We need a tethered camera crawler for sewers: a wheeled machine that drives up the pipe and looks at joints and laterals. Its camera has to rise for the bigger pipes. The buyers are inspection contractors who run the machines themselves and pay for their own repairs. Wheels, seals, cable and camera head must be workable in a van, with ordinary tools. It's a mid-priced machine, about 150 a year.

It must get into a 225 mm bore and still look all round there. From 300 to 600 mm bore the lens has to reach the pipe's centreline, with the picture staying level as it rises. The operator must be able to follow a joint round and round without unwinding, and look square at the wall. Sometimes a sonde or laser of up to 5 kg rides up with the camera. I want 25 m/min in every pipe and 80 N of pull on the cable along a wet, level invert. Keep it under 22 kg without cable, and under 900 mm long with the cable end straight back, because crews line it up in a 1 m chamber. It's lowered by a handle that must take 375 N, about twice its weight. If it sticks, they'll haul on the cable with 2,000 N. It works in sewage from -10 to 50 °C, IP68 to 10 m.

It runs off our present reel: 120 V DC at 2.5 A at most, data on the same pair, plus an earth, in a 7 mm cable. We're a milling and turning shop with a laser cutter. There's no money for casting or injection tools, and our tumbler takes nothing longer than 300 mm.

## Design

**1. The 225 mm bore sets the cross-section**

The wheels are 115 mm in diameter and 184 mm over the pair. Each tyre has a long outer shoulder that falls away to a 47 mm radius, roughly along the curve of a pipe's wall. In a 225 mm bore the wheels settle with the pipe's axis 75 mm above their lowest point. The folded head's axis is at 106 mm and the swinging camera sweeps a 73.3 mm radius. That leaves 112.5 − 31 − 73.3, about 8 mm, to the crown.

Four wheels would be simpler. Over the same 244 mm wheelbase they would leave 129 mm open under a belly only 18 mm off the ground, and it would hang up on an offset joint. Six wheels at 122 mm pitch leave gaps of 7 mm.

**2. Two motors, and gears instead of chains**

Each side has its own motor, so the crawler steers by speed difference. A 103 mm gearmotor cannot lie across the hull's 66 mm room. The two 32 mm motors therefore lie lengthwise, side by side, and each turns its front axle through a 2:1 bevel pair. Five module 1 gears of 61 teeth then fill the 244 mm wheelbase exactly. A chain would need tensioning, which is one more job for the owner.

- Torque: 2.7 × 2 × 0.95 = 5.1 N m a side, or 177 N at the tyres of both sides.
- Speed: 5,900 / 33 / 2 = 89 rpm. That is 32 m/min on the flat and 26 m/min where the tyre runs on its 47 mm edge.
- Teeth: the 6.3 N m peak gives 207 N at the pitch circle. Over 6.5 mm of face that is about 76 MPa, easy for 42CrMo4.

Pulling 80 N with 19 kg needs a friction coefficient of 0.43, so grip is the limit and not the motors.

**3. A lift that folds beside the hull**

In a 600 mm pipe the axis is 290 mm up, so the head must rise 184 mm. A single-stage mast with that stroke and a head on top cannot stand in a 225 mm bore. A single arm would tip the camera by 45° and need a levelling motor. A parallelogram keeps the head level by itself. Arms of 280 mm raised through 45° give 198 mm, for lens heights of 106 to 304 mm. The upper pivots are set back 36 mm, so the distance between the links grows from 30 mm folded to 47 mm raised.

The worst torque comes with the arms flat. I allow 4 kg for mount and head. With the 5 kg payload, bolted to four M4 threads under the mount, that is 9 × 9.81 × 0.28 = 24.7 N m, or about 27 N m with the arms. The 2.5 N m gearmotor gives 2.5 × 40 × 0.31 = 31 N m through a worm and bronze sector. The worm's 4.8° lead should lock, so there is no brake.

A tolerance ring between sector and hub slips at 38 N m, so a blow slips the lift before it strips teeth. Driving down to the low limit switch brings it back into step. The two 70 N gas struts take about 5 N m at full height but only 0.5 N m folded, so the motor is sized without them.

**4. A head that turns without end**

A cable loop would have to be unwound, so the wires run through a hollow spindle to an 18-way slip ring behind it. Roll has 0.4 × 38/17 × 0.95 = 0.85 N m. Swing has 0.4 × 45/17 × 0.9 = 0.95 N m and goes 95° each way. An allowance of 1.5 kg at 25 mm off the swing axis asks 0.37 N m before seal friction. Both pinions sit on small slipping rings. A guard hoop reaches 53 mm ahead of the forward-looking camera and clears its sweep by about 2.5 mm. Because its legs cross the view, it must give way before release to two bumpers on the fork's cheeks, which turn with the head and never pass before the lens; their load on the roll bearing, and what can still reach the glass between them, have to be worked out.

**5. Water stays out and repairs stay outside**

Ten metres of water is about 1 bar. Each axle has two pressure lip seals, back to back, on a separate ground sleeve. With the wheel off, its one M6 bolt undone, sleeve and seals come out from outside. The slow shafts run in X-rings. Hull, mount and head are filled with nitrogen at 1 bar, which keeps them dry and shows a leak. A nitrogen bottle with regulator and relief valve comes with the machine, so that the owner can refill a room that he has opened. He must let the gas out at the valve before he loosens anything that closes a room: 1 bar lifts the top cover with about 2,000 N.

**6. The pull goes round the connector**

The cable's aramid is potted in a steel cone. Its shoulder bears in the plug sleeve, which screws to a hinged link, so the electrical plug carries no pull. At 2,000 N each hinge pin takes 1,000 N, and 5.2 mm of lever gives 54 MPa in its 10 mm shank. With the tail upright, the bracket's two lower M5 screws see about 2,000 × 30 / (2 × 26) = 1,150 N each. That is 81 MPa in the screw and 1,150 × 7.8 / (16 × 6² / 6) = 93 MPa in the bracket's plate beside it. Even soft 304 and 316 yield at about 205 MPa, and 6061-T6 at about 275 MPa.

The handle is bent from 8 mm rod. At 375 N each foot carries 188 N, 10.7 mm outside its bearing, so 2.0 N m. With 7 mm rod that would be up to 190 MPa across the screw hole if the clamped joint gives no help, close to the yield of 304, and someone may stand below. The 8 mm rod's feet are flattened to 3.2 mm: 2,000 / (10.2 × 3.2² / 6) = 115 MPa beside the same hole. Left square, their ends would reach 9.9 mm from the hinge, where the top cover is only 9.2 mm away; rounded, they reach 7.8 mm. Folded, the legs lie on the cover's hump and the bow stays 9.7 mm above the deck for a hook.

**7. Supply and leads**

All branches together draw 8 A at 24 V, or 191 W. A 240 W converter on a bracket uses the hull's floor as its heat sink. Two leads run to the head in covered grooves in the lower arms, with a watertight plug at each end, so an arm comes off without cutting a wire.

**Making 150 a year**

- *Milled 6061:* hull, covers, mount and fork. Hull, mount and fork take at least five set-ups each, and inside corners keep a cutter's radius.
- *Long pieces:* hull and long covers do not fit the tumbler, so the mill cuts a 0.3 mm chamfer. The lower arms, 304 mm long, are deburred by hand. Short pieces are tumbled.
- *Turned 316:* axles, pivot pins, spindle and sleeves, which see sewage or carry seals.
- *Laser-cut 304:* arms, arm covers and cheek covers, finished on the mill.
- *Hobbed:* steel gears in the hull, brass wheels in the head.
- *Tyres:* NBR, compression-moulded onto turned hubs. This is the one mould I ask for; it needs your consent, which isn't in yet.
- *Bought:* gearmotors, bevels, worm sector, bearings, seals, slip ring, zoom camera, converter, modem and glass.

**Assembly and service**

1. Fit axles and gears and close both side covers while the hull is empty, so that an anvil can back each axle.
2. Fit worm drive, clutch and cross shaft, then the power unit.
3. Lower in both drive motors with the main board as one unit and slide it 8 mm into mesh. It comes out the same way.
4. Fit the stern and tail, then close the top cover.
5. Build the head and bolt it to the open mount. Plug in its leads and close the mount.
6. Add arms, struts, handle, hoop, wheels and cable. Fill with nitrogen and look for bubbles.

**Check against the brief**

| Target | Verdict |
|---|---|
| 225 mm bore, looking all round | Entry met, all-round view missed: the head turns freely with 8 mm to spare (half a degree of lift takes 2.4 mm of it), but the guard hoop's two legs cross the view about 45° either side of straight down |
| Lens centred, 300 to 600 mm | Met, 106 to 304 mm against 127 to 290 |
| Level picture, endless roll, square view | Met, but for those two legs; drag of the cold seals to be tested |
| 5 kg payload | 31 against 27 N m by the sums; worm efficiency, self-locking and slip torque to be tested |
| 25 m/min | 26 at the worst contact, from the motors' rated speed; a thin margin, to be timed under load |
| 80 N pull | Motors meet it; grip on a wet invert to be tested |
| Under 22 kg | 19 kg estimated, to be weighed |
| Under 900 mm | Met, 776 mm |
| Handle, 375 N | Met by the sums, 115 MPa at the feet against a yield of about 205; to be proof-loaded |
| Cable, 2,000 N | Metal parts meet it by the sums, 93 MPa against 275 in the bracket with the tail upright; the aramid's grip in its cone to be tested |
| IP68 at 10 m, -10 to 50 °C | To be tested; the lamps are turned down once their heat probe passes 55 °C, so the light left in 50 °C has to be worked out before release |
| 120 V, 2.5 A | 1.6 A before the losses of converter and cable; to be tested on the full reel; a line modem puts the data on the same pair, but its match with the reel's own has to be settled first |
| Van repairs | Met for wheels; axle seals and head come off with hand tools, but the opened room then needs a new nitrogen fill, from the bottle that comes with the machine, and a leak check; missed for the cable: it unscrews by hand, but a new cable end has to be potted and to cure; before release the potting must give way to a cone that wedges the aramid dry, a rubber seal squeezed round the cable's jacket and a plug with screw terminals; their room in the plug sleeve has to be worked out, and they are to be tested for pull and leaks |
| Mid price | Not costed; all parts have to be priced for 150 a year before release |

The weak spots are the small clearance at the crown, the hoop's legs in the downward view, and struts that help least where the load is greatest. The model still has the guard hoop and the potted cable end; the bumpers and the dry cone with its rubber seal and screw-terminal plug are not yet in it, nor is the nitrogen bottle with its fittings.

design.py (build123d, millimetres) builds the pieces and their assembly, and ends with product, the parts list, where each made piece names the folder of its shop programs. Its other words: bodies: what moves as one, the first standing still; joins: how the copies of a body hold; joints: a tree, each at 0 in the pose drawn; stops: copies that meet at the end of a range; loops: pins that close a linkage; couples: gears, screws, belts and cables; rolls: how it runs on the floor; cables: drawn only; order: each copy with the way it comes from, and how far; show: about six seconds of the product at work; along: threaded on before the wire is fixed; yearly: how many are made in a year; spec: the ratings, loads, sizes and flows of such a product; drives: what moves each axis; tools: tool points with their payload; tolerances: datums, sizes and fits that matter, by piece. Part 1 of 4:

FILE: design.py
"""Six-wheel pipe inspection crawler with a parallelogram lift and a roll-and-swing camera head. The nose points to -x."""

import math

from build123d import *


LEFT, RIGHT = SIDES = (-1, 1)
UP, DOWN, AHEAD, ASTERN = (0, 0, 1), (0, 0, -1), (-1, 0, 0), (1, 0, 0)

# Threads, countersinks and seals
PITCH = {2: 0.4, 2.5: 0.45, 3: 0.5, 4: 0.7, 5: 0.8, 6: 1, 8: 1.25}
CLEARANCE = {2: 2.4, 2.5: 2.9, 3: 3.4, 4: 4.5, 5: 5.5, 6: 6.6}
SUNK_HEAD = 2.24  # ISO 10642: head across, in thread diameters
TIGHT, HEX_PLAY = 0.015, 0.07  # interference of a pressed seat; play of a hexagon across its flats
GROOVES = {1.5: (2.1, 1.15), 2: (2.7, 1.5)}  # cord: width and depth of its groove
EDGE_BREAK = 0.3  # chamfer round the hull's bottom and the long covers, and on the camera's ribs; smaller pieces are tumbled
SEAL_LEAD, SEAL_LEAD_L = 15, 2  # ISO 3601-2: angle and length of the cone that leads a shaft into its rings
X_CORD, X_GROOVE = 1.78, (2, 1.55)  # an X-ring's section; width and depth of its groove round a turning shaft
BEARINGS = {"6001": (12, 28, 8, 17.1), "7000": (10, 26, 8, 15.1), "688": (8, 16, 5, 10.6), "6800": (10, 19, 5, 12.9), "3904": (20, 37, 13, 25.1), "6801": (12, 21, 5, 14.9)}  # bore, outside, width, inner ring

# Wheels; on these it enters pipes from 225 mm, where the folded camera swings 8 clear of the crown
WHEEL_D, WHEEL_W, WHEEL_Y = 115, 26, 66
AXLE_Z, AXLE_PITCH = WHEEL_D / 2, 122
AXLES = (-AXLE_PITCH, 0, AXLE_PITCH)
IDLERS = (-AXLE_PITCH / 2, AXLE_PITCH / 2)
HUB_D, HUB_RIB, HUB_DISH, HUB_SEAT, HUB_HEX = 84, 2, 10.5, 21, 10
TREADS, TREAD_W, TREAD_DEPTH, TREAD_SKEW, CROWN = 40, 3, 2.5, 30, (4, 12)

# Hull and its covers
HULL_X, HULL_Y, HULL_BOTTOM, HULL_TOP, HULL_CORNER = 160, 50, 18, 116, 3
ROOM_FRONT, ROOM_REAR, ROOM_Y, FLOOR_Z, ROOM_CORNER = -145, 151, 33, 28, 10.5
GEAR_FLOOR, GEAR_ROOM, SIDE_SEAL_R, SIDE_SEAL_LOBE, SIDE_SEAL_WAIST, TOP_SEAL_OUT = 42.5, 32.5, 35, 11.3, 8, 2.4
COVER_T, BOSS_D, BOSS_END, OUTER_BEARING_Y, AXLE_SEAL_Y, AXLE_SEAL, SLEEVE_RING_Y = 5, 36, 75.5, 52, 61.5, (17, 28, 7), 72
SIDE_Y, DECK_Z = HULL_Y + COVER_T, HULL_TOP + COVER_T
HUMP_Y, HUMP_TOP, HUMP_FRONT, HUMP_REAR, HUMP_EDGE, RAMP = 32, 135, -110, 132, 8, 20
PILOT, LOFT_X, LOFT_Y, LOFT_TOP = 4, (-84, 105), 26, 126
TOP_SCREWS = [(x, s * 45) for s in SIDES for x in (-149, -76, -30, 16, 108, 142)] + [(-153.5, 0)]
SIDE_SCREWS = [(x, AXLE_Z + s * 32) for s in SIDES for x in (-91.5, -30.5, 30.5, 91.5)] + [(-153, 25.5), (153, 25.5), (-138, 99), (153, 92)]
SIDE_DOWELS = [(-120, 103), (124, 103)]

# Wheel drive
SPUR_M, SPUR_Z, SPUR_Y, BACKLASH = 1, 61, (43, 49.5), 0.08
IDLER_COLLAR, GEAR_PLAY = 1.25, 0.2
BEVEL_M, BEVEL_Z, BEVEL_FACE, BEVEL_PIN_Y, BEVEL_SCREW_X = 1.25, (15, 30), 6.5, 31, -93
MOTOR_Y, MOTOR_X, MOTOR_HOLES, MOTOR_LENGTH = 16.5, -87, 26, 103
PINION_SEAT = 19.02  # a 6800 slides in on its pinion, and is bedded in retaining compound
PLATE_Y, PLATE_T, CRADLE_X, CRADLE_T, FOOT_T, BOARD_Z = 32, 14, 11, 8, 5, 81
PLATE_FOOT, CRADLE_EAR, DRIVE_SLIDE = (-124, 21), (29, -14), 8  # the unit slides astern out of mesh and lifts out
PLATE_SCREWS, PLATE_DOWELS, CRADLE_SCREW = [(-116, s * 8) for s in SIDES], [(-119, s * 16) for s in SIDES], (23, -18)
BOARD_POSTS_X, BOARD_POSTS_Y = (-91, CRADLE_X), 26

# Power unit
POWER_X, POWER_Y, POWER_W, POWER_TOP, POWER_FOOT = 108, (-20, -14), 42, 98, (66, 17)
POWER_SCREWS = [(POWER_X + s * 28, -18.5) for s in SIDES]
CONVERTER_Z, CONVERTER_SIZE, CONVERTER_HOLES = 66, (58, 37, 13), (47.2, 26.2)  # DOSA quarter brick, cooled through its bracket by the hull's floor
MODEM_Z, MODEM_SIZE, MODEM_HOLES, EARTH = 72, (51, 43, 12), (42, 34), (136, -7)
FOOT_SCREWS = PLATE_SCREWS + [CRADLE_SCREW] + POWER_SCREWS

# Lift
ARM_LENGTH, ARM_Y, ARM_T, ARM_H, UPPER_EYE, LOWER_EYE, ARM_HEX, LIFT = 280, 56.2, 8, 16, 20, 24, 12, 45
LOWER_X, LOWER_Z, UPPER_X, UPPER_Z = 51, 101, 87, 131
SHAFT_D, SHAFT_BORE, SHAFT_END, HEX_BLANK, GLAND_L = 15, 5.5, ARM_Y + ARM_T + 5.5, 14.2, 5
SHAFT_ENTRIES, SHAFT_WINDOW = (-20, -9), (2, 5)  # where the left and the right lead enter the cross shaft
ARM_LEAD, LEAD_BEND = 3, 3.05  # the leads to the head; every lead's bend radius, in its diameters
ARM_COVER_T, WIRE_Y, WIRE_OFF, WIRE_GROOVE, SOCKET_D, SOCKET_Y = 2, 60.5, 0.9, (4, 3.3), 7, (46, 57)
ARM_SCREWS = [(-k * ARM_LENGTH / 4, (-1) ** k * 4.8) for k in (1, 2, 3)]
LOWER_T, HEX_END, GLAND_D = ARM_T - ARM_COVER_T, ARM_Y + ARM_T - ARM_COVER_T - 0.2, SHAFT_D + 2 * X_GROOVE[1]
CAP_D, CAP_H, CAP_THREAD, CAP_BORE = 16, 9, 6.5, 8.1
PIN_SHANK, PIN_THREAD, RELIEF, WASHER_ROOM = 9.6, 9.5, 1.5, 1.2
BLOCK_L, REAR_BLOCK, FRONT_BLOCK, BLOCK_SCREWS = 30, (13, 19), (9, 14), 10
STRUT_Y, STRUT_REAR, STRUT_FRONT, STRUT_EYE, ANCHOR = 47.5, (42, 128), (-128, UPPER_Z), 5, (18, 7, 12)
STRUT_LENGTH = math.dist(STRUT_REAR, STRUT_FRONT)
SPACER_D, SPACER_L = 14, ARM_Y - STRUT_Y - STRUT_EYE / 2 - 0.5
STRUT_CLIP = SPACER_L + STRUT_EYE + 1
STOP_X, STOP_D, STOP_THREAD = -150, 12, 13
STOP_Z = LOWER_Z - (ARM_H + STOP_D) / 2

# Lift drive
WORM_M, WORM_D, SECTOR_Z, SECTOR_W, SECTOR_R, SECTOR_FAN, SECTOR_HUB = 1.5, 18, 40, 12, 32.3, 81, (37, 16)
LIFT_CLUTCH, LIFT_SLIP, CLUTCH_COLLAR, CLUTCH_CLIP = (25, 27, 12), 38, (30, 9), (25.6, 1.3)  # room for the lift's tolerance ring, the N m at which it slips, the hub's collar, and its DIN 471 groove
CLUTCH_SHOULDER = SECTOR_W / 2 - SECTOR_HUB[1] - 0.1  # along the cross shaft, from the middle of the sector's teeth
CLUTCH_ENDS, KEY_L, KEY_TURN = (CLUTCH_SHOULDER - CLUTCH_COLLAR[1], SECTOR_W / 2 + 3.5), 25, -45
WORM_ANGLE = math.degrees(math.asin(WORM_M / WORM_D))
WORM_LEAD = round(math.pi * WORM_M / math.cos(math.radians(WORM_ANGLE)), 3)
WORM_Y, WORM_Z, WORM_THREAD, WORM_BACKLASH = 15, 61.9, 13, 0.2
WORM_ENDS, WORM_WALLS, WORM_SCREW_X, LIFT_PLATE = (-24, 32), (-17, 23), 19, (32, 3)  # along the worm, from under the cross shaft
WORM_FOOT, WORM_FOOT_Y = [(x, -23.2) for x in (-17, 0, 25)], -28.5
WORM_DOWELS = [(-11, 0), (19, 0)]
LIFT_PLATE_HOLES, LIFT_MOTOR_HOLES = 25, 23
THRUST, WORM_PLAY, WORM_SHIM = (8, 16, 5), 0.05, 0.5  # the shim is picked from 0.3 to 0.7 to leave that end play
BLOCK_REAR = WORM_ENDS[1] + WORM_SHIM
LIMIT_R, LIMIT_GAP, LIMIT_TURN = 24, 0.5, (SECTOR_FAN - LIFT) / 2  # the low switch trips as the arms reach their stops, the high one at full height; the gap is set in the middle of the sector's end float
LIMITS = [(s * LIMIT_R * math.sin(math.radians(LIMIT_TURN)), LOWER_Z - WORM_Z - LIMIT_R * math.cos(math.radians(LIMIT_TURN))) for s in SIDES]

# Bail
BAIL_D, BAIL_PIN_D, BAIL_X, BAIL_Y, BAIL_LENGTH, BAIL_BOW, BAIL_GAP, BAIL_ANGLE = 8, 7, -37, 32, 190, 22, 11.7, 54
BAIL_EYE, BAIL_BARREL, BAIL_EYE_THREAD = (6, 13), 10, 7  # from the end of a flattened foot to its hole, and the flat's length; the barrel of the pin that it is screwed to, and its thread's depth
EYE_T, EYE_W, EYE_RUN = 0.4 * BAIL_D, 1.96 * BAIL_D, 1.2 * BAIL_D
SADDLE, SADDLE_Y, SADDLE_SCREWS, SADDLE_TIP, SADDLE_FLAT = (25, 13, 12), 16.5, 16, 4.2, 11.5
PAD = (6.3, 10, 8)  # a rubber ring in each saddle, squeezed round the bail's pin
BAIL_Z = HUMP_TOP + SADDLE[2] / 2
REST, REST_X, REST_SCREWS = (22, 10, 28), -123, 12

# Camera mount; its origin is on the roll axis in its front face
MOUNT_X, HEAD_Z, MOUNT_L, MOUNT_W, MOUNT_H, MOUNT_CORNER, MOUNT_COVER_T = -244, 106, 68, 92, 84, 12, 4
MOUNT_ROOM, MOUNT_WALL, SPIGOT_D = (70, 64), 5, 63
PIVOT_WALL_Y, PIVOT_WALL_X, MOUNT_BUSH, MOUNT_SEALS = 33, 26, 6, (35, 38)  # the side walls are thicker round the hollow pins, and hold a bush and two X-rings each
PIN_END, PIN_WASHER, PIN_GROOVE = 29.5, (19, 0.5), (14.3, 1.1)  # a hollow pin's inner end, with its thrust washer and DIN 471 groove
PIN_CLIP_Y = PIVOT_WALL_Y - PIN_WASHER[1] - 0.15 - PIN_GROOVE[1]
MOUNT_LOWER = (LOWER_X - ARM_LENGTH - MOUNT_X, LOWER_Z - HEAD_Z)
MOUNT_UPPER = (UPPER_X - ARM_LENGTH - MOUNT_X, UPPER_Z - HEAD_Z)
MOUNT_SCREWS = [(y, s * z) for s in SIDES for y, z in ((-38, 34), (0, 38.2), (38, 34))] + [(s * 41.5, 0) for s in SIDES]
FLANGE, FLANGE_RINGS, FLANGE_SCREWS, FLANGE_PIN, FLANGE_DOTS = (78, 84, 6), ((70, 12), (62, 17)), (69, 73), (12, -37), (1.5, 3)
ROLL_BEARING, ROLL_SEALS, ROLL_TRACK, SPIGOT_L, ROLL_GEAR_X, BRIDGE_X, BRIDGE_LEGS = -9, (-14.8, -11.6), 24, 7, (7, 12), (17, 20), (23, 9)
LEG_SEAT, SLIP_TUBE, SLIP_SEAT, SLIP_ROOM = (8, 2.5), (7, 10, 18), (9.6, 6), 12  # the bores that locate the bridge's legs; the slip ring's soft coupling, its seat, and the bore round its free length
SPINDLE_END = ROLL_GEAR_X[1] + 3.5
SLIP_TUBE_X = SPINDLE_END - 0.5 - SLIP_TUBE[2]
HEAD_M, PINION_Z, ROLL_Z, SWING_Z, HEAD_MOTOR_HOLES, SLIP_HOLES = 0.8, 17, 38, 45, 11, 18.6
SPINDLE_SPACER, SLIP_L, PINION_FACE = (20.1, 23.6, 3), 26, (7.8, 12.2)
CLUTCH, CLUTCH_GRIP = (6, 7, 4), 0.06  # the room for a tolerance ring in each head pinion, and how far its waves are squeezed
ROLL_CENTRES = HEAD_M * (PINION_Z + ROLL_Z) / 2
HEAD_BOARD, HEAD_BOARD_Z, HEAD_BOARD_HOLES, HEAD_BOARD_POSTS = (64, 40), -9, (54, 30), 4
HOOP_D, HOOP_Y, HOOP_DROP, HOOP_TIP, HOOP_BAR, HOOP_BAR_X, HOOP_SCREWS, HOOP_SEAT = 8, 58, 55, -464, (22, 130, 22), 18, 36, 8.5
PAYLOAD_X, PAYLOAD_HOLES = 49, (22, 40)  # four M4 in the mount's bare underside take a sonde or a laser
MOUNT_VALVE = (MOUNT_UPPER[0], -22)  # in the right wall, under the pivot block and the folded arm

# Fork and camera; their origin is where the roll and swing axes meet
SWING_X, SWING, FORK_BACK, FORK_THROAT, FORK_R, FORK_Z, FORK_IN, FORK_Y, CHEEK_T = -352, 95, 90, 45, 31, 32.5, 30.5, 44.5, 3
CHEEK_FLOOR, CHEEK_ROOM, CHEEK_SEAL, CHEEK_SCREW_R, CARRIER = 39.5, 20, 22.3, 26.8, (36, 3, 32)
SWING_IDLER_X = HEAD_M * SWING_Z
SWING_MOTOR_X = SWING_IDLER_X + HEAD_M * (SWING_Z + PINION_Z) / 2
CHEEK_SCREWS = [(-CHEEK_SCREW_R, 0)] + [(x, s * CHEEK_SCREW_R) for s in SIDES for x in (0, 42, 84)]
FORK_ROOM, CARRIER_SCREWS, SPINDLE_FLANGE, SPINDLE_HOLES, SWING_STOP_R, FORK_VALVE, VALVE_SUNK = (64, 24), 29.6, (42, 4), 24, 13.5, (64, -22), 11.5
SWING_SEAL_Y, FORK_BOARD, FORK_BOARD_X, FORK_BOARD_Y, FORK_BOARD_HOLES, FORK_BOARD_ROOM = 32.3, (34, 38), 33, 37.5, 29, (13, 58, 36)
DRUM_R, DRUM_Y, DRUM_FACE, RIBS, RIB_PITCH, RIB_GAP, RIB_DEPTH = 43, 30, 31, 12, 4.5, 2.5, 3
DRUM_BORE, DRUM_STEP, DRUM_WALL, DRUM_FLOOR, LAMP_SPIGOT, LAMP_SEAL_Z = 46, -10, 16.5, 27, 15, 19
DRUM_MOUTH, DRUM_MOUTH_Z = 47.5, 23  # the mouth is wider, so that the O-ring passes the screw holes untouched
DRUM_SCREW_X, DRUM_SCREW_R, DRUM_SCREW_TURN = 26, 27, 30  # two screws from below hold the camera in its housing
TRUNNION_HEX, TRUNNION_FLAT, TRUNNION_SCREW_Y, TRUNNION_SEAL_Y = 12, 5.2, 20, 26.5
TRUNNION_FLAT_END = TRUNNION_SCREW_Y + 2
LAMP_D, LAMP_BACK, LAMP_FRONT, LAMP_NECK, NOSE = 76, 35, 56, 56, 63
LAMP_FLOOR, LAMP_ROOM, LENS_D, WINDOW, WINDOW_SEAL, BEZEL_SCREWS = 49.5, 52.4, 24, (62, 4), 56.5, (34.3, 6)
LAMP_BOARD, LAMP_SCREWS, LAMP_LEAD, CAMERA_SCREWS, GASKET_T = (51, 28), 40, 18, 37, 0.5
HOOD_D, HOOD_SEAT, HOOD_FLANGE, HOOD_SEAL, HOOD_NOSE, HOOD_LIP, LENS_WINDOW_T, PROBE_R = 27.8, 4, (34.6, 2.5), 31.2, 61.5, (21, 1), 3, 18.7

# Tail
TAIL_X, TAIL_Z, TAIL_ANGLE, TONGUE, TONGUE_Y, LUG_R = 190, 70, 40, 16, 20, 15
BRACKET, BRACKET_SCREWS, LUG_Y = (88, 32, 6), (74, 20), TONGUE_Y + WASHER_ROOM
COLLAR_D, COLLAR_END, NOSE_SEAL, NOSE_END, TAIL_THREAD = 50, 27, 34, 46, (36, 1.5)
SLEEVE_D, SLEEVE_CONE, SLEEVE_END, SLEEVE_TIP, FLUTES, FLUTE_BALL = 52, 46, 86, 32, 14, 6
BOOT_D, BOOT_SEAL, BOOT_SPIGOT, TETHER_D, PLUG_END, TETHER_CONE, TAIL_PILOT = 19.8, 81, (14, 87, 93), 7, 60, ((17, 63), (8, 84)), 5.5
LEAD_SLOT, LEAD_BORE, LEAD_D, LEAD_LOOP, STERN_PLUG = 10, 11, 4, 13.1, (9.4, 17)  # the tail's lead, the radius of its slack loop, and the plug that passes through the link
REAR_BEZEL, REAR_Z = (74, 24, 3.5), 101
REAR_EYES, REAR_SCREWS, REAR_GLASS, REAR_SEAL = (-26.5, 26.5), (28, 14), (18, 2), 14.5  # lamp and camera look past the tail, one on each side
HULL_VALVE = (-16, 39)

# Boards: outline, thickness, and where each plug sits
BOARD_T, MAIN_BOARD, PLUG_H = 1.6, (112, 62), 7
MAIN_BOARD_X = sum(BOARD_POSTS_X) / 2
MAIN_PLUGS = {"left motor": (45.5, -11.5), "right motor": (45.5, 11.5), "lift motor": (38, 21.5), "modem": (27, 4), "head": (27, -9), "supply": (14, 24),
              "low limit": (27, -25), "high limit": (15, -25), "rear lamps": (26, 24)}
HEAD_PLUGS = {"supply": (25, -5), "video": (-25, -4), "slip ring": (0, 9), "roll motor": (-16, 15.5), "sensors": (-3.3, 15.5)}
FORK_PLUGS = {"slip ring": (13, -6), "swing motor": (13, 11.8), "camera": (-13, 0)}

ANCHOR_Y = STRUT_Y - STRUT_EYE / 2 - 0.5 - ANCHOR[1] / 2
REST_Y = BAIL_Y - 2
REST_EDGE = Vector(BAIL_X - REST_X - REST[0] / 2, DECK_Z + REST[2] - BAIL_Z)
BAIL_SWING = round(180 - math.degrees(math.atan2(REST_EDGE.Y, REST_EDGE.X) + math.asin(BAIL_D / 2 / REST_EDGE.length)), 1)  # the rests keep the bail off the camera mount
BAIL_SEAT = (HUMP_EDGE + BAIL_D / 2) * math.cos(math.asin((BAIL_Y - HUMP_Y + HUMP_EDGE) / (HUMP_EDGE + BAIL_D / 2))) + HUMP_TOP - HUMP_EDGE
BAIL_DIP = round(math.degrees(math.atan2(BAIL_Z - BAIL_SEAT, HUMP_REAR - RAMP + 3 - BAIL_X)), 2)  # folded, its legs lie on the hump's edges, and its bow stays 9.7 above the deck for a hook
SECTOR_TURN = 90 - LIFT / 2  # the sector's middle, from astern toward the floor
KEY_Y = WORM_Y + CLUTCH_ENDS[0]


# ---------------------------------------------------------------- features that many pieces share

def spot(x, y, z, way, across=None):
    """A place whose z axis points along way."""
    return Plane((x, y, z), x_dir=across or ((0, 1, 0) if way[0] else (1, 0, 0)), z_dir=way).location


def flank(side, x, y, z):
    """A place y from the middle on one side, its z axis pointing outward."""
    return spot(x, side * y, z, (0, side, 0))


def corners(a, b):
    return [(i * a / 2, j * b / 2) for i in SIDES for j in SIDES]


def ring_of(radius, count, first=0):
    turns = [math.radians(first + 360 * k / count) for k in range(count)]
    return [(radius * math.cos(a), radius * math.sin(a)) for a in turns]


def section(*points):
    """Half section of a round piece from (radius, z); a third number chamfers that corner."""
    outline = []
    for before, (r, z, *edge), after in zip(points[-1:] + points[:-1], points, points[1:] + points[:1]):
        here = Vector(r, z)
        outline += [here + (Vector(*other[:2]) - here).normalized() * edge[0] for other in (before, after)] if edge else [here]
    return Face(Wire.make_polygon([(p.X, 0, p.Y) for p in outline]))


def turned(*points):
    return Solid.revolve(section(*points), 360, Axis.Z)


def cut(places, cutter):
    with Locations(*places):
        add(cutter, mode=Mode.SUBTRACT)


def drill_point(d):
    return d / 2 / math.tan(math.radians(70))


def tapped(size, depth, pitch=None):
    """Blind thread, drilled two pitches deeper."""
    pitch = pitch or PITCH[size]
    core, drilled = (size - pitch) / 2, depth + 2 * pitch
    return turned((0, 0), (size / 2, 0), (size / 2, -depth), (core, -depth), (core, -drilled), (0, -drilled - drill_point(2 * core)))


def plain(d, depth, lead=0.0):
    """Flat-bottomed or through hole with a lead-in."""
    return turned((0, 0), (d / 2 + lead, 0), *([(d / 2, -lead)] if lead else []), (d / 2, -depth), (0, -depth))


def dowelled(d, depth):
    """Reamed blind hole with a lead-in."""
    core = d / 2 - 0.1
    return turned((0, 0), (d / 2 + 0.3, 0), (d / 2, -0.3), (d / 2, -depth), (core, -depth), (core, -depth - 0.6), (0, -depth - 0.6 - drill_point(2 * core)))


def sunk(size, depth):
    """Clearance hole for an ISO 10642 head."""
    return plain(CLEARANCE[size], depth, (SUNK_HEAD * size - CLEARANCE[size]) / 2)


def stepped(*steps, lead=0.4):
    """Bores (diameter, depth) one below the other, the first with a lead-in."""
    points, top = [(0, 0), (steps[0][0] / 2 + lead, 0)], lead
    for d, depth in steps:
        points += [(d / 2, -top), (d / 2, -depth)]
        top = depth
    return turned(*points, (0, -top))


def rounded(length, width, radius):
    with BuildSketch() as outline:
        RectangleRounded(length, width, radius)
    return outline.face()


def circle(d):
    return Face(Wire.make_circle(d / 2))


def seal_groove(line, cord):
    """The groove under an O-ring's centre line, which lies in z = 0."""
    width, depth = GROOVES[cord]
    outer, inner = (line.outer_wire().offset_2d(way * width / 2) for way in (1, -1))
    return Solid.extrude(Face(outer) - Face(inner), (0, 0, -depth))


def seal_cord(line, cord):
    """The O-ring on the floor of that groove."""
    path = line.outer_wire().moved(Pos(0, 0, cord / 2 - GROOVES[cord][1]))
    return Solid.sweep(Face(Wire.make_circle(cord / 2, Plane(path @ 0, z_dir=path % 0))), path)


def x_groove(shaft):
    """The groove for an X-ring round that shaft, about z = 0."""
    width, depth = X_GROOVE
    return Solid.make_cylinder(shaft / 2 + depth, width, Plane.XY.offset(-width / 2))


def tooth_flank(module, teeth, backlash):
    """(radius, half angle) up one involute flank of a 20 degree tooth, from the root to the tip."""
    pressure, pitch = math.radians(20), module * teeth / 2
    base, root, tip = pitch * math.cos(pressure), pitch - 1.25 * module, pitch + module
    involute = lambda a: math.tan(a) - a
    half = lambda r: (math.pi * module / 2 - backlash) / (2 * pitch) + involute(pressure) - involute(math.acos(min(base / r, 1)))
    low = max(base, root)
    return [(r, half(r)) for r in ([root] if root < base else []) + [low, (low + tip) / 2, tip]]


def gear_outline(module, teeth):
    """Involute gear with a tooth on +x."""
    rise, step, edges = tooth_flank(module, teeth, BACKLASH), 2 * math.pi / teeth, []
    at = lambda r, a: Vector(r * math.cos(a), r * math.sin(a))
    for k in range(teeth):
        up, down = ([at(r, k * step + way * a) for r, a in rise] for way in SIDES)
        for side in (up, down):
            edges += [Edge.make_three_point_arc(*side[-3:])] + ([Edge.make_line(*side[:2])] if len(side) > 3 else [])
        edges.append(Edge.make_three_point_arc(up[-1], at(rise[-1][0], k * step), down[-1]))
        edges.append(Edge.make_three_point_arc(down[0], at(rise[0][0], (k + 0.5) * step), at(rise[0][0], (k + 1) * step - rise[0][1])))
    return Face(Wire(edges))


def teeth_between(module, teeth, low, high):
    return Solid.extrude(gear_outline(module, teeth).moved(Pos(0, 0, low)), (0, 0, high - low))


def hexagon(flats, low, high):
    """A hexagon with a flat on +x."""
    return Solid.extrude(Face(Wire.make_polygon([(x, y, low) for x, y in ring_of(flats / math.sqrt(3), 6, 30)])), (0, 0, high - low))


def hexagon_flats(flats, low, high):
    """What the mill takes away to leave that hexagon."""
    return Solid.make_cylinder(flats, high - low, Plane.XY.offset(low)) - hexagon(flats, low, high)


def block(x0, x1, y0, y1, z0, z1):
    return Solid.make_box(x1 - x0, y1 - y0, z1 - z0, Plane((x0, y0, z0)))


def keyseat(width, floor, low, high):
    """A round-ended slot along z, open toward +x."""
    with BuildSketch(Plane.YZ.offset(floor)) as slot:
        with Locations((0, (low + high) / 2)):
            SlotOverall(high - low, width, rotation=90)
    return Solid.extrude(slot.sketch.face(), (20, 0, 0))


def bent_rod(d, points):
    """Rod through (x, y) or (x, y, bend radius)."""
    with BuildLine() as line:
        FilletPolyline(*[p[:2] for p in points], radius=[p[2] for p in points[1:-1]])
    path = line.wire()
    return Solid.sweep(Face(Wire.make_circle(d / 2, Plane(path @ 0, z_dir=path % 0))), path)


# ---------------------------------------------------------------- hull

def room_line(grown=0.0):
    return rounded(ROOM_REAR - ROOM_FRONT + 2 * grown, 2 * (ROOM_Y + grown), ROOM_CORNER + grown).moved(Pos((ROOM_FRONT + ROOM_REAR) / 2, 0))


def gear_train_line(radius, waist, lobe=0):
    """The outline round the five gears of one side, in x and height."""
    with BuildSketch() as outline:
        with Locations(*[(x, AXLE_Z) for x in AXLES + IDLERS]):
            Circle(radius)
        if lobe:
            with Locations(Pos(LOWER_X, LOWER_Z) * Rot(0, 0, -90)):
                Circle(lobe)
        fillet([v for v in outline.vertices() if abs(v.Y - AXLE_Z) > 1], waist)
    return outline.face()


def side_seal_line():
    return gear_train_line(SIDE_SEAL_R, SIDE_SEAL_WAIST, SIDE_SEAL_LOBE)


def make_hull():
    with BuildPart() as hull:
        extrude(rounded(2 * HULL_X, 2 * HULL_Y, 1).moved(Pos(0, 0, HULL_BOTTOM)), HULL_TOP - HULL_BOTTOM)
        chamfer(hull.faces().sort_by(Axis.Z)[0].edges(), EDGE_BREAK)
        extrude(room_line().moved(Pos(0, 0, FLOOR_Z)), HULL_TOP - FLOOR_Z, mode=Mode.SUBTRACT)
        cut([Pos(0, 0, HULL_TOP)], seal_groove(room_line(TOP_SEAL_OUT), 2))
        gear_room = Solid.extrude(gear_train_line(GEAR_ROOM, SIDE_SEAL_R + SIDE_SEAL_WAIST - GEAR_ROOM), (0, 0, GEAR_FLOOR - HULL_Y))
        for cutter in (gear_room, seal_groove(side_seal_line(), 2)):
            left = cutter.moved(flank(LEFT, 0, HULL_Y, 0))
            add([left, left.mirror(Plane.XZ)], mode=Mode.SUBTRACT)
        cut([flank(s, x, GEAR_FLOOR, AXLE_Z) for s in SIDES for x in AXLES], stepped((28 - TIGHT, 8), (24, GEAR_FLOOR - ROOM_Y)))  # 6001 seats
        cut([flank(s, x, GEAR_FLOOR, AXLE_Z) for s in SIDES for x in IDLERS], plain(8, 7.5, 0.4))
        cut([flank(s, LOWER_X, HULL_Y, LOWER_Z) for s in SIDES], stepped((17, 15), (15.5, HULL_Y - ROOM_Y)))  # cross shaft bushes
        cut([flank(s, x, HULL_Y, z) for s in SIDES for x, z in SIDE_SCREWS], tapped(4, 8.5))
        cut([flank(s, x, HULL_Y, z) for s in SIDES for x, z in SIDE_DOWELS], dowelled(4, 6))
        cut([Pos(x, y, HULL_TOP) for x, y in TOP_SCREWS], tapped(4, 8.5))
        cut([flank(s, STOP_X, HULL_Y, STOP_Z) for s in SIDES], tapped(6, STOP_THREAD - COVER_T + 1.5))
        cut([Pos(x, y, FLOOR_Z) for x, y in FOOT_SCREWS + [EARTH] + [(LOWER_X + x, WORM_Y + y) for x, y in WORM_FOOT]], tapped(4, 6.3))
        cut([Pos(x, y, FLOOR_Z) for x, y in PLATE_DOWELS + [(LOWER_X + x, WORM_Y + y) for x, y in WORM_DOWELS]], dowelled(4, 6))
        stern = lambda y, z: spot(HULL_X, y, z, ASTERN)
        cut([stern(y, TAIL_Z + z) for y, z in corners(*BRACKET_SCREWS)], tapped(5, 11.5))
        cut([stern(y, REAR_Z + z) for y, z in corners(*REAR_SCREWS)], tapped(3, 5.3))
        cut([stern(y, REAR_Z) for y in REAR_EYES] + [stern(0, TAIL_Z)], plain(10, 16))  # M10 x 1
        cut([stern(y, REAR_Z) for y in REAR_EYES], seal_groove(circle(REAR_SEAL), 1.5))
        cut([stern(*HULL_VALVE)], plain(8, 10))  # M8 x 1
    return hull.part


def make_left_cover():
    """Lies in x and height, about the middle axle; z points outward."""
    (round_x, round_z), (slot_x, slot_z) = SIDE_DOWELS
    with BuildPart() as cover:
        extrude(rounded(2 * HULL_X, HULL_TOP - HULL_BOTTOM, 1).moved(Pos(0, (HULL_TOP + HULL_BOTTOM) / 2 - AXLE_Z)), COVER_T)
        chamfer(cover.faces().sort_by(Axis.Z)[-1].edges(), EDGE_BREAK)
        with Locations(*[(x, 0) for x in AXLES]):
            add(turned((0, 0), (BOSS_D / 2, 0), (BOSS_D / 2, BOSS_END - HULL_Y, 0.5), (0, BOSS_END - HULL_Y)))
        cut([spot(x, 0, 0, DOWN) for x in AXLES], stepped((28 - TIGHT, OUTER_BEARING_Y + 8 - HULL_Y), (20, 20)))  # 6001 seats
        cut([Pos(x, 0, BOSS_END - HULL_Y) for x in AXLES], plain(AXLE_SEAL[1], BOSS_END - AXLE_SEAL_Y, 0.5))  # two lip seals
        cut([Pos(LOWER_X, LOWER_Z - AXLE_Z, COVER_T)], plain(GLAND_D, COVER_T, 0.3))  # two X-rings
        cut([Pos(x, z - AXLE_Z, COVER_T) for x, z in SIDE_SCREWS], sunk(4, COVER_T))
        cut([spot(round_x, round_z - AXLE_Z, 0, DOWN)], plain(4.02, COVER_T, 0.3))
        with BuildSketch():  # the second dowel only keeps the cover from turning
            with Locations((slot_x, slot_z - AXLE_Z)):
                SlotOverall(5, 4.02)
        extrude(amount=COVER_T, mode=Mode.SUBTRACT)
        cut([Pos(STOP_X, STOP_Z - AXLE_Z, COVER_T)], plain(CLEARANCE[6], COVER_T))
    return cover.part


def make_right_cover():
    with BuildPart() as cover:
        add(make_left_cover())
        mirror(about=Plane.YZ, mode=Mode.REPLACE)
    return cover.part


def hump_side():
    """The hump seen from the side: a blended ramp at each end."""
    bends = [(HUMP_REAR, DECK_Z), (HUMP_REAR - RAMP, HUMP_TOP), (HUMP_FRONT + RAMP, HUMP_TOP), (HUMP_FRONT, DECK_Z)]
    with BuildSketch(Plane.XZ) as side:
        Polygon((HUMP_FRONT - 10, HULL_TOP), (HUMP_REAR + 10, HULL_TOP), (HUMP_REAR + 10, DECK_Z), *bends, (HUMP_FRONT - 10, DECK_Z), align=None)
        fillet([v for v in side.vertices() if min(math.dist((v.X, v.Y), bend) for bend in bends) < 0.01], 6.5)
    return side.sketch.face()


def make_top_cover():
    with BuildPart() as cover:
        with BuildSketch(Plane.YZ) as front:
            with Locations((0, HULL_TOP)):
                Rectangle(2 * HUMP_Y, HUMP_TOP - HULL_TOP, align=(Align.CENTER, Align.MIN))
            fillet(front.vertices().group_by(Axis.Y)[-1], HUMP_EDGE)
        extrude(amount=HULL_X, both=True)
        extrude(hump_side(), SIDE_Y, both=True, mode=Mode.INTERSECT)
        extrude(rounded(2 * HULL_X, 2 * SIDE_Y, HULL_CORNER).moved(Pos(0, 0, HULL_TOP)), COVER_T)
        chamfer(cover.faces().filter_by(Plane.XY).filter_by_position(Axis.Z, DECK_Z - 0.1, DECK_Z + 0.1).sort_by(SortBy.AREA)[-1].outer_wire().edges(), EDGE_BREAK)
        extrude(room_line(-0.15).moved(Pos(0, 0, HULL_TOP)), -PILOT)
        chamfer(cover.faces().sort_by(Axis.Z)[0].edges(), 0.5)
        extrude(rounded(LOFT_X[1] - LOFT_X[0], 2 * LOFT_Y, 8.5).moved(Pos(sum(LOFT_X) / 2, 0, LOFT_TOP)), -20, mode=Mode.SUBTRACT)
        cut([Pos(x, y, DECK_Z) for x, y in TOP_SCREWS], sunk(4, COVER_T))
        cut([spot(UPPER_X + i * BLOCK_SCREWS, s * (SIDE_Y - REAR_BLOCK[0] / 2), HULL_TOP, DOWN) for s in SIDES for i in SIDES], sunk(4, COVER_T))
        cut([spot(STRUT_REAR[0] + i * 5.5, s * ANCHOR_Y, HULL_TOP, DOWN) for s in SIDES for i in SIDES], sunk(3, COVER_T))
        cut([Pos(BAIL_X + x, y, HUMP_TOP) for x, y in corners(SADDLE_SCREWS, 2 * SADDLE_Y)], tapped(3, 6))
        cut([Pos(REST_X + x, y, DECK_Z) for x, y in corners(REST_SCREWS, 2 * REST_Y)], tapped(3, 6))
    return cover.part


def make_rear_bezel():
    length, height, thick = REAR_BEZEL
    with BuildPart() as bezel:
        extrude(rounded(length, height, 4), thick)
        chamfer(bezel.faces().sort_by(Axis.Z)[-1].edges(), 0.5)
        cut([spot(y, 0, 0, DOWN) for y in REAR_EYES], stepped((REAR_GLASS[0] + 0.2, REAR_GLASS[1] + 0.05), (13, thick), lead=0.2))
        cut([Pos(y, z, thick) for y, z in corners(*REAR_SCREWS)], sunk(3, thick))
    return bezel.part


# ---------------------------------------------------------------- wheels and their drive

def axle(inner_end):
    """z is the distance from the middle of the hull. The collar takes the wheel bolt's pull, and a cone behind the hexagon leads the sleeve's O-ring on."""
    flats, end = WHEEL_Y + HUB_DISH - 0.5, WHEEL_Y + HUB_SEAT - 0.5
    with BuildPart() as shaft:
        revolve(section((0, inner_end), (6, inner_end, 0.5), (6, SPUR_Y[1]), (8, SPUR_Y[1]), (8, OUTER_BEARING_Y), (6, OUTER_BEARING_Y), (6, flats - 1), (5.7, flats), (5.7, end, 0.7), (0, end)), Axis.Z)
        add(hexagon_flats(HUB_HEX - HEX_PLAY, flats, end), mode=Mode.SUBTRACT)
        add(keyseat(4, 3.5, GEAR_FLOOR - 2, GEAR_FLOOR + 8), mode=Mode.SUBTRACT)  # DIN 6885 key, square-ended
        cut([Pos(0, 0, end)], tapped(6, 14))
    return shaft.part


def make_axle():
    return axle(GEAR_FLOOR - 8)


def make_front_axle():
    with BuildPart() as shaft:
        add(axle(MOTOR_Y + BEVEL_FACE))
        cut([spot(7, 0, BEVEL_PIN_Y, ASTERN)], plain(3, 14))
    return shaft.part


def make_axle_sleeve():
    """The seals run on it, and the wheel bolt clamps the hub against it. It is pushed in through the seals once the side cover is on"""
    r, inner, outer, (wide, deep) = AXLE_SEAL[0] / 2, OUTER_BEARING_Y + 8, WHEEL_Y + HUB_DISH, GROOVES[1.5]
    low = SLEEVE_RING_Y - wide / 2
    with BuildPart() as sleeve:
        revolve(section((6.015, inner, 0.3), (r - 0.7, inner), (r, inner + 1.8), (r, outer, 0.3), (6.015, outer), (6.015, low + wide), (6 + deep, low + wide), (6 + deep, low), (6.015, low)), Axis.Z)
    return sleeve.part


def make_axle_gear():
    low, high = (y - GEAR_FLOOR for y in SPUR_Y)
    with BuildPart() as gear:
        add(teeth_between(SPUR_M, SPUR_Z, low, high))
        extrude(circle(17).moved(Pos(0, 0, GEAR_PLAY)), high - GEAR_PLAY)
        cut([Pos(0, 0, high)], plain(12.02, high, 0.5))
        add(block(0, 7.8, -2, 2, 0, high), mode=Mode.SUBTRACT)  # DIN 6885 keyway
    return gear.part


def make_idler_gear():
    width = SPUR_Y[1] - SPUR_Y[0]
    with BuildPart() as gear:
        add(teeth_between(SPUR_M, SPUR_Z, 0, width))
        cut([spot(0, 0, 0, DOWN)], stepped((16 - TIGHT, (width + 5) / 2), (13.5, width)))  # 688 seat
    return gear.part


def make_idler_pin():
    with BuildPart() as pin:
        revolve(section((0, -7), (4.015, -7, 0.5), (4.015, 0), (5.2, 0), (5.2, IDLER_COLLAR), (4, IDLER_COLLAR), (4, HULL_Y - GEAR_FLOOR - GEAR_PLAY, 0.3), (0, HULL_Y - GEAR_FLOOR - GEAR_PLAY)), Axis.Z)
    return pin.part


def make_hub():
    rim, middle = HUB_D / 2, sum(CROWN) / 2
    with BuildPart() as hub:
        revolve(section((0, HUB_DISH), (20, HUB_DISH), (20, 0, 1), (rim, 0), (rim, middle - 3 - HUB_RIB), (rim + HUB_RIB, middle - 3), (rim + HUB_RIB, middle + 3), (rim, middle + 3 + HUB_RIB),
                        (rim, WHEEL_W), (13, WHEEL_W, 2), (13, HUB_SEAT), (0, HUB_SEAT)), Axis.Z)
        add(hexagon(HUB_HEX, 0, WHEEL_W), mode=Mode.SUBTRACT)
    return hub.part


def tyre_outline(inset=0.0):
    """(radius, z) over the tread: a short inner shoulder, the crown, and a long outer shoulder that lies on the pipe's wall."""
    top = WHEEL_D / 2 - inset
    return [(top - 3.5, 0), (top, CROWN[0]), (top, CROWN[1]), (top - 3, CROWN[1] + 7), (top - 10.5, WHEEL_W)]


def make_tyre():
    pivot = WHEEL_D / 2 - TREAD_DEPTH
    with BuildPart() as tyre:
        revolve(section((HUB_D / 2, 0), *tyre_outline(), (HUB_D / 2, WHEEL_W)), Axis.Z)
        add(make_hub(), mode=Mode.SUBTRACT)
        floor = [(r - pivot, z) for r, z in tyre_outline(TREAD_DEPTH)]
        groove = Solid.extrude(section(*floor, (12, WHEEL_W), (12, 0)).moved(Pos(0, -TREAD_W / 2)), (0, TREAD_W, 0))
        with PolarLocations(pivot, TREADS):
            add(groove.rotate(Axis.Z, TREAD_SKEW), mode=Mode.SUBTRACT)
    return tyre.part


def make_wheel_washer():
    with BuildPart() as washer:
        revolve(section((0, 0), (11, 0, 0.5), (11, 5, 1), (0, 5)), Axis.Z)
        cut([Pos(0, 0, 5)], sunk(6, 5))
    return washer.part


def bulkhead(front, back, posts):
    """Stands across the floor and carries the main board; x runs across the hull, y is up from the motors' axes, z points astern."""
    floor, top = FLOOR_Z - AXLE_Z, BOARD_Z - AXLE_Z
    with BuildPart() as plate:
        with BuildSketch(Plane.XY.offset(front)):
            with Locations((0, floor)):
                Rectangle(2 * PLATE_Y, top - floor, align=(Align.CENTER, Align.MIN))
            with Locations((0, top)):
                RectangleRounded(2 * BOARD_POSTS_Y - 9, 9, 4.4, mode=Mode.SUBTRACT)
        extrude(amount=back - front)
        cut([spot(s * BOARD_POSTS_Y, top, posts, (0, 1, 0)) for s in SIDES], tapped(3, 7.5))
    return plate.part


def make_motor_plate():
    """z = 0 at the motors' faces. Its foot slides onto two dowels: the slots' ends set the depth of mesh, and the narrow slot centres it."""
    (tip, half), sole = PLATE_FOOT, Plane((0, FLOOR_Z - AXLE_Z, -MOTOR_X), x_dir=(1, 0, 0), z_dir=(0, -1, 0))
    with BuildPart() as plate:
        add(bulkhead(-PLATE_T, 0, BOARD_POSTS_X[0] - MOTOR_X))
        with BuildSketch(sole) as foot:
            with Locations((0, tip)):
                Rectangle(2 * half, MOTOR_X - tip, align=(Align.CENTER, Align.MIN))
            for (x, y), width, radius in zip(PLATE_DOWELS, (4.02, 5), (2, 1.6)):
                with Locations((y, x + 2)):
                    RectangleRounded(width, 20, radius, align=(Align.CENTER, Align.MAX), mode=Mode.SUBTRACT)
            chamfer(foot.vertices().group_by(Axis.Y)[0], 1)
            with Locations(*[(y, x) for x, y in PLATE_SCREWS]):
                Circle(CLEARANCE[4] / 2, mode=Mode.SUBTRACT)
        extrude(amount=-FOOT_T)
        cut([spot(s * MOTOR_Y, 0, -PLATE_T, DOWN) for s in SIDES], stepped((PINION_SEAT, 5), (16.5, PLATE_T), lead=0.3))  # 6800 seats
        cut([Pos(s * MOTOR_Y, 0, 0) for s in SIDES], plain(20.03, 3.3, 0.4))
        cut([Pos(s * MOTOR_Y + y, z, 0) for s in SIDES for y, z in ring_of(MOTOR_HOLES / 2, 4, 45)], plain(CLEARANCE[3], PLATE_T))
        cut([spot(s * PLATE_Y, 0, BEVEL_SCREW_X - MOTOR_X, (s, 0, 0)) for s in SIDES], plain(4, PLATE_Y - MOTOR_Y))  # the pinions' set screws go in here
    return plate.part


def make_motor_cradle():
    """Its ear reaches past the main board, beside the worm block."""
    (tip, inner), (x, y), floor = CRADLE_EAR, CRADLE_SCREW, FLOOR_Z - AXLE_Z
    with BuildPart() as cradle:
        add(bulkhead(-CRADLE_T / 2, CRADLE_T / 2, 0))
        add(block(-PLATE_Y, inner, floor, floor + FOOT_T, 0, tip - CRADLE_X))
        cut([spot(s * MOTOR_Y, 0, -CRADLE_T / 2, DOWN) for s in SIDES], plain(22.3, CRADLE_T, 0.4))
        cut([spot(y, floor + FOOT_T, x - CRADLE_X, (0, 1, 0))], plain(CLEARANCE[4], FOOT_T))
    return cradle.part


def make_power_bracket():
    """The converter is screwed to its inner face and the modem to its outer, so that no lead hangs on the top cover."""
    (outer, inner), (length, width) = POWER_Y, POWER_FOOT
    with BuildPart() as bracket:
        with BuildSketch(Plane.XZ.offset(-inner)) as upright:
            with Locations((POWER_X, FLOOR_Z)):
                Rectangle(length, FOOT_T, align=(Align.CENTER, Align.MIN))
                Rectangle(POWER_W, POWER_TOP - FLOOR_Z, align=(Align.CENTER, Align.MIN))
            fillet([v for v in upright.vertices() if abs(v.X - POWER_X) < length / 2 - 1 and v.Y > FLOOR_Z + 1], 2.6)
        extrude(amount=inner - outer)
        add(block(POWER_X - length / 2, POWER_X + length / 2, inner - width, outer, FLOOR_Z, FLOOR_Z + FOOT_T))
        cut([Pos(x, y, FLOOR_Z + FOOT_T) for x, y in POWER_SCREWS], plain(CLEARANCE[4], FOOT_T))
        cut([flank(RIGHT, POWER_X + x, inner, middle + z) for middle, holes in ((CONVERTER_Z, CONVERTER_HOLES), (MODEM_Z, MODEM_HOLES)) for z, x in corners(*holes)], plain(3, inner - outer))  # M3
    return bracket.part


# ---------------------------------------------------------------- lift

def worm_gap():
    """Width of the worm's groove at the root, and the root's radius."""
    return WORM_LEAD / 2 + WORM_BACKLASH - 2.5 * WORM_M * math.tan(math.radians(20)), WORM_D / 2 - 1.25 * WORM_M


def worm_blank():
    (front, rear), seat = WORM_ENDS, 4
    return turned((0, front), (seat, front, 0.5), (seat, -WORM_THREAD), (WORM_D / 2 + WORM_M, -WORM_THREAD, 2), (WORM_D / 2 + WORM_M, WORM_THREAD, 2),
                  (7, WORM_THREAD), (7, rear - 8), (5, rear - 8), (5, rear - 0.5, 0.4), (0, rear - 0.5))


def make_worm():
    width, root = worm_gap()
    flare = 4 * math.tan(math.radians(20))
    with BuildPart() as worm:
        add(worm_blank())
        gap = section((root, -width / 2), (root + 4, -width / 2 - flare), (root + 4, width / 2 + flare), (root, width / 2))
        one_turn = Solid.sweep(gap, Wire([Edge.make_helix(WORM_LEAD, WORM_LEAD, root)]), is_frenet=True)
        for k in range(-4, 4):
            add(one_turn.moved(Pos(0, 0, (k - 0.5) * WORM_LEAD)), mode=Mode.SUBTRACT, clean=False)
        cut([Pos(0, 0, WORM_ENDS[1] - 0.5)], dowelled(6, 17.5))
        cut([spot(7, 0, WORM_SCREW_X, ASTERN)], plain(5, 7))  # M5
    return worm.part


def make_worm_block():
    """The worm runs along x through the origin."""
    front, rear, half, foot = WORM_ENDS[0], BLOCK_REAR, LIFT_PLATE[0] / 2, FLOOR_Z - WORM_Z
    with BuildPart() as housing:
        add(block(front, rear, -half - 2, half, foot, half))
        add(block(front, rear, WORM_FOOT_Y, 0, foot, foot + 5))
        add(block(WORM_WALLS[0], WORM_WALLS[1] - 8, -half - 2, -11.5, 0, 22))
        add(block(front, WORM_WALLS[0], -half - 2, half, 11, half), mode=Mode.SUBTRACT)
        add(block(WORM_WALLS[0], WORM_WALLS[1] - 8, -11.5, half, 11, half), mode=Mode.SUBTRACT)
        extrude(rounded(WORM_WALLS[1] - WORM_WALLS[0], 50, 5.2).moved(Pos(sum(WORM_WALLS) / 2, 13.5, -13)), 40, mode=Mode.SUBTRACT)
        cut([spot(rear, 0, 0, ASTERN)], stepped((26, 8.2 + WORM_SHIM), (22.5, rear - WORM_WALLS[1] + 6), (THRUST[1] + 0.1, rear + WORM_THREAD + THRUST[2] + WORM_PLAY), (10, rear - front)))  # seats of the 7000, the thrust bearing and the bush
        cut([spot(rear, y, z, ASTERN) for y, z in corners(LIFT_PLATE_HOLES, LIFT_PLATE_HOLES)], tapped(3, 6))
        cut([Pos(x, y, foot + 5) for x, y in WORM_FOOT], sunk(4, 5))
        cut([spot(*WORM_DOWELS[0], foot, DOWN)], dowelled(4.02, 5))
        with BuildSketch(Plane.XY.offset(foot)):  # the second dowel only keeps the block from turning
            with Locations(WORM_DOWELS[1]):
                SlotOverall(5, 4.02)
        extrude(amount=5, mode=Mode.SUBTRACT)
        cut([flank(LEFT, x, half + 2, z) for x, z in LIMITS], plain(5, 8))  # M5 x 0.5
    return housing.part


def make_lift_motor_plate():
    size, thick = LIFT_PLATE
    with BuildPart() as plate:
        extrude(rounded(size, size, 2), thick)
        cut([Pos(0, 0, thick)], plain(16.03, thick))
        cut([Pos(y, z, thick) for y, z in corners(LIFT_PLATE_HOLES, LIFT_PLATE_HOLES)], plain(CLEARANCE[3], thick))
        cut([spot(y, z, 0, DOWN) for y, z in ring_of(LIFT_MOTOR_HOLES / 2, 4)], sunk(2.5, thick))
    return plate.part

def make_clutch_hub():
    """Keyed to the cross shaft, with its key on +x. The sector turns on its two lands, and the tolerance ring lies between them; z as for the sector."""
    (left, right), (root, seat, width), collar, bore = CLUTCH_ENDS, LIFT_CLUTCH, CLUTCH_COLLAR[0] / 2, SHAFT_D / 2 + 0.01
    land, low, clip, (groove, wide) = seat / 2 - 0.025, (SECTOR_W - SECTOR_HUB[1] - width) / 2 - 0.1, SECTOR_W / 2, CLUTCH_CLIP
    with BuildPart() as hub:
        revolve(section((bore, left, 0.5), (collar, left, 0.5), (collar, CLUTCH_SHOULDER), (land, CLUTCH_SHOULDER), (land, low), (root / 2, low), (root / 2, low + width + 0.2), (land, low + width + 0.2),
                        (land, clip), (groove / 2, clip), (groove / 2, clip + wide), (land, clip + wide), (land, right, 0.5), (bore, right, 0.5)), Axis.Z)
        add(block(0, 9.8, -2.5, 2.5, left, right), mode=Mode.SUBTRACT)  # DIN 6885 keyway
        cut([spot(collar, 0, left + CLUTCH_COLLAR[1] / 2, ASTERN)], plain(4, collar - bore))  # M4
    return hub.part


def arm_end():
    """(radius, distance from the middle) of a shaft's end: the hexagon's blank, a relief, M12 x 1 for the cap nut, and the bore for the arm's socket."""
    out, socket = ARM_Y + ARM_T, SOCKET_D / 2
    return [(HEX_BLANK / 2, ARM_Y), (HEX_BLANK / 2, HEX_END, 0.5), (5.2, HEX_END), (5.2, out), (6, out), (6, SHAFT_END, 0.6), (socket, SHAFT_END, 0.3), (socket, SOCKET_Y[0]), (SHAFT_BORE / 2, SOCKET_Y[0])]


def arm_end_cuts():
    """The hexagon's flats, and the open slot by which the arm's lead leaves its plug."""
    width = WIRE_GROOVE[0]
    return [hexagon_flats(ARM_HEX - HEX_PLAY, ARM_Y, HEX_END), keyseat(width, 0, WIRE_Y - width / 2, SHAFT_END + width).rotate(Axis.Z, 180)]


def shaft_windows():
    behind, beyond = SHAFT_WINDOW
    return [sorted((y - s * behind, y + s * beyond)) for s, y in zip(SIDES, SHAFT_ENTRIES)]


def make_cross_shaft():
    """The arms point to -x. Each socket's lead comes out of a short window of its own, away from the keyseat; a cone at each end leads the X-rings on."""
    right = [(SHAFT_D / 2 - 0.02, ARM_Y - 1)] + arm_end()
    with BuildPart() as shaft:
        revolve(section(*right, *[(r, -z, *edge) for r, z, *edge in reversed(right)]), Axis.Z)
        for cutter in arm_end_cuts():
            add([cutter, cutter.mirror(Plane.XY)], mode=Mode.SUBTRACT)
        add(keyseat(5, 4.5, KEY_Y - KEY_L, KEY_Y + KEY_L).rotate(Axis.Z, KEY_TURN), mode=Mode.SUBTRACT)  # the key is laid in beside the hub, and pushed under it
        for ends in shaft_windows():
            add(keyseat(WIRE_GROOVE[0], 0, *ends).rotate(Axis.Z, 180), mode=Mode.SUBTRACT)
    return shaft.part


def make_hollow_pin():
    """Its collar outside and a circlip inside hold it in the mount's wall, against the fill's pressure and a pull on the arm."""
    collar, r, (groove, wide) = MOUNT_W / 2 + WASHER_ROOM, SHAFT_D / 2 - 0.02, PIN_GROOVE
    with BuildPart() as pin:
        revolve(section((SHAFT_BORE / 2, PIN_END, 0.5), (r, PIN_END, 0.6), (r, PIN_CLIP_Y), (groove / 2, PIN_CLIP_Y), (groove / 2, PIN_CLIP_Y + wide), (r, PIN_CLIP_Y + wide),
                        (r, collar), (11, collar, 0.5), (11, ARM_Y, 0.5), *arm_end()), Axis.Z)
        add(arm_end_cuts(), mode=Mode.SUBTRACT)
    return pin.part


def make_cap_nut():
    with BuildPart() as nut:
        revolve(section((5.5, CAP_BORE), (5.5, CAP_THREAD), (6, CAP_THREAD), (6, 0), (CAP_D / 2, 0), (CAP_D / 2, CAP_H, 0.6), (0, CAP_H), (0, CAP_BORE)), Axis.Z)  # M12 x 1
        add([block(-8, 8, y, y + 2, 4, CAP_H) for y in (-9, 7)], mode=Mode.SUBTRACT)
    return nut.part


def arm_blank(eye, thick):
    """Pivots at x = 0 and -ARM_LENGTH."""
    with BuildPart() as arm:
        with BuildSketch() as outline:
            with Locations((-ARM_LENGTH / 2, 0)):
                Rectangle(ARM_LENGTH, ARM_H)
            with Locations(Rot(0, 0, 180), Pos(-ARM_LENGTH, 0)):
                Circle(eye / 2)
            fillet(outline.vertices(), 12)
        extrude(amount=thick)
    return arm.part


def make_lower_arm():
    width, depth = WIRE_GROOVE
    with BuildPart() as arm:
        add(arm_blank(LOWER_EYE, LOWER_T))
        cut([Pos(), Pos(-ARM_LENGTH, 0)], hexagon(ARM_HEX, 0, LOWER_T))
        add(block(-ARM_LENGTH, 0, -width / 2, width / 2, LOWER_T - depth, LOWER_T), mode=Mode.SUBTRACT)  # the lead lies in this groove, under the arm's cover
        cut([Pos(x, y, LOWER_T) for x, y in ARM_SCREWS], plain(2.5, LOWER_T))  # M2.5
    return arm.part


def make_arm_cover():
    with BuildPart() as cover:
        add(arm_blank(LOWER_EYE, ARM_COVER_T))
        chamfer(cover.faces().sort_by(Axis.Z)[-1].edges(), EDGE_BREAK)
        cut([Pos(x, 0, ARM_COVER_T) for x in (0, -ARM_LENGTH)], plain(12.3, ARM_COVER_T))
        cut([Pos(x, y, ARM_COVER_T) for x, y in ARM_SCREWS], sunk(2.5, ARM_COVER_T))
    return cover.part


def make_upper_arm():
    with BuildPart() as arm:
        add(arm_blank(UPPER_EYE, ARM_T))
        cut([spot(x, 0, 0, DOWN) for x in (0, -ARM_LENGTH)], plain(12, ARM_T, 0.4))
        cut([Pos(STRUT_FRONT[0] - UPPER_X, 0, ARM_T)], plain(8, ARM_T))  # M8 x 1
    return arm.part


def stud(d, length):
    """(radius, z) of a thread of pitch 1 under a shoulder at z = 0, with its relief."""
    return [(0, -length), (d / 2, -length, 0.7), (d / 2, -RELIEF), (d / 2 - 0.7, -RELIEF), (d / 2 - 0.7, 0)]


def pivot_pin(shank):
    """z = 0 at the shoulder; the thread is M8 x 1."""
    top = shank + 7
    with BuildPart() as pin:
        revolve(section(*stud(8, PIN_THREAD), (4.98, 0, 0.3), (4.98, shank), (CAP_D / 2, shank), (CAP_D / 2, top, 0.6), (0, top)), Axis.Z)
        add([block(-8, 8, y, y + 2, top - 4.5, top) for y in (-9, 7)], mode=Mode.SUBTRACT)
    return pin.part


def make_pivot_pin():
    return pivot_pin(PIN_SHANK)


def make_tail_pin():
    """Its shank runs on into the link, so that the tether's pull doesn't bend the thread."""
    return pivot_pin(PIN_SHANK + TAIL_PILOT)


def make_rear_pivot_block():
    width, height = REAR_BLOCK
    with BuildPart() as bearer:
        extrude(rounded(BLOCK_L, width, 1.5), height)
        chamfer(bearer.faces().sort_by(Axis.Z)[-1].edges(), 0.5)
        cut([flank(LEFT, 0, width / 2, UPPER_Z - DECK_Z)], plain(8, width))  # M8 x 1
        cut([spot(s * BLOCK_SCREWS, 0, 0, DOWN) for s in SIDES], tapped(4, 8.5))
    return bearer.part


def make_front_pivot_block():
    thick, height = FRONT_BLOCK
    with BuildPart() as bearer:
        extrude(rounded(BLOCK_L + 1, height, 2), thick)
        cut([Pos(0, 0, thick)], plain(8, thick))  # M8 x 1
        cut([Pos(s * BLOCK_SCREWS, 0, thick) for s in SIDES], sunk(4, thick))
    return bearer.part


def make_strut_anchor():
    length, width, height = ANCHOR
    with BuildPart() as anchor:
        extrude(rounded(length, width, 1.5), height)
        cut([flank(LEFT, 0, width / 2, STRUT_REAR[1] - DECK_Z)], plain(4, width))  # M4
        cut([spot(s * 5.5, 0, 0, DOWN) for s in SIDES], tapped(3, 6))
    return anchor.part


def make_strut_spacer():
    """Screwed into the upper arm (M8 x 1); the strut's eye goes over its pin, and a DIN 6799 clip keeps it there."""
    groove, tip = STRUT_CLIP + 0.8, STRUT_CLIP + 2
    with BuildPart() as spacer:
        revolve(section(*stud(8, ARM_T), (SPACER_D / 2, 0, 0.5), (SPACER_D / 2, SPACER_L, 0.5), (2.49, SPACER_L), (2.49, STRUT_CLIP), (2, STRUT_CLIP), (2, groove), (2.49, groove), (2.49, tip, 0.4), (0, tip)), Axis.Z)
        add([block(-8, 8, y, y + 2, SPACER_L - 3.5, SPACER_L) for y in (-8, 6)], mode=Mode.SUBTRACT)
    return spacer.part


def make_arm_stop():
    with BuildPart() as stop:
        revolve(section(*stud(6, STOP_THREAD), (STOP_D / 2, 0), (STOP_D / 2, 9.5, 0.6), (0, 9.5)), Axis.Z)  # M6
        add(block(-7, 7, -1, 1, 7.5, 10), mode=Mode.SUBTRACT)
    return stop.part


# ---------------------------------------------------------------- bail and hoop

def make_bail():
    """The origin is on its hinge. Each leg ends in a flattened, drilled foot, rounded to turn clear of the top cover."""
    hole, length = BAIL_EYE
    start = length - hole + EYE_RUN
    with BuildPart() as bail:
        add(bent_rod(BAIL_D, [(start, -BAIL_Y), (BAIL_LENGTH, -BAIL_Y, BAIL_BOW), (BAIL_LENGTH, BAIL_Y, BAIL_BOW), (start, BAIL_Y)]))
        for side in SIDES:
            flat, root = (Plane(spot(x, side * BAIL_Y, 0, ASTERN, UP)) for x in (length - hole, start))
            with BuildSketch(flat) as foot:
                Rectangle(EYE_W, EYE_T)
            extrude(amount=-length)
            loft([foot.sketch.face(), circle(BAIL_D).moved(root.location)], ruled=True)
        fillet(bail.edges().filter_by(Axis.Y).group_by(Axis.X)[0], hole)
        cut([flank(s, 0, BAIL_Y + EYE_T / 2, 0) for s in SIDES], plain(CLEARANCE[5], EYE_T))
    return bail.part


def make_bail_pin():
    """It turns with the bail in a saddle; z is the distance from the middle of the hull."""
    shoulder, face = SADDLE_Y + SADDLE[1] / 2 + 0.2, BAIL_Y - EYE_T / 2
    with BuildPart() as pin:
        revolve(section((0, BAIL_GAP), (BAIL_PIN_D / 2, BAIL_GAP, 1), (BAIL_PIN_D / 2, shoulder), (BAIL_BARREL / 2, shoulder), (BAIL_BARREL / 2, face, 0.3), (0, face)), Axis.Z)
        add([block(-6, 6, y, y + 2, face - 4, face) for y in (-6, 4)], mode=Mode.SUBTRACT)
        cut([Pos(0, 0, face)], tapped(5, BAIL_EYE_THREAD))
    return pin.part
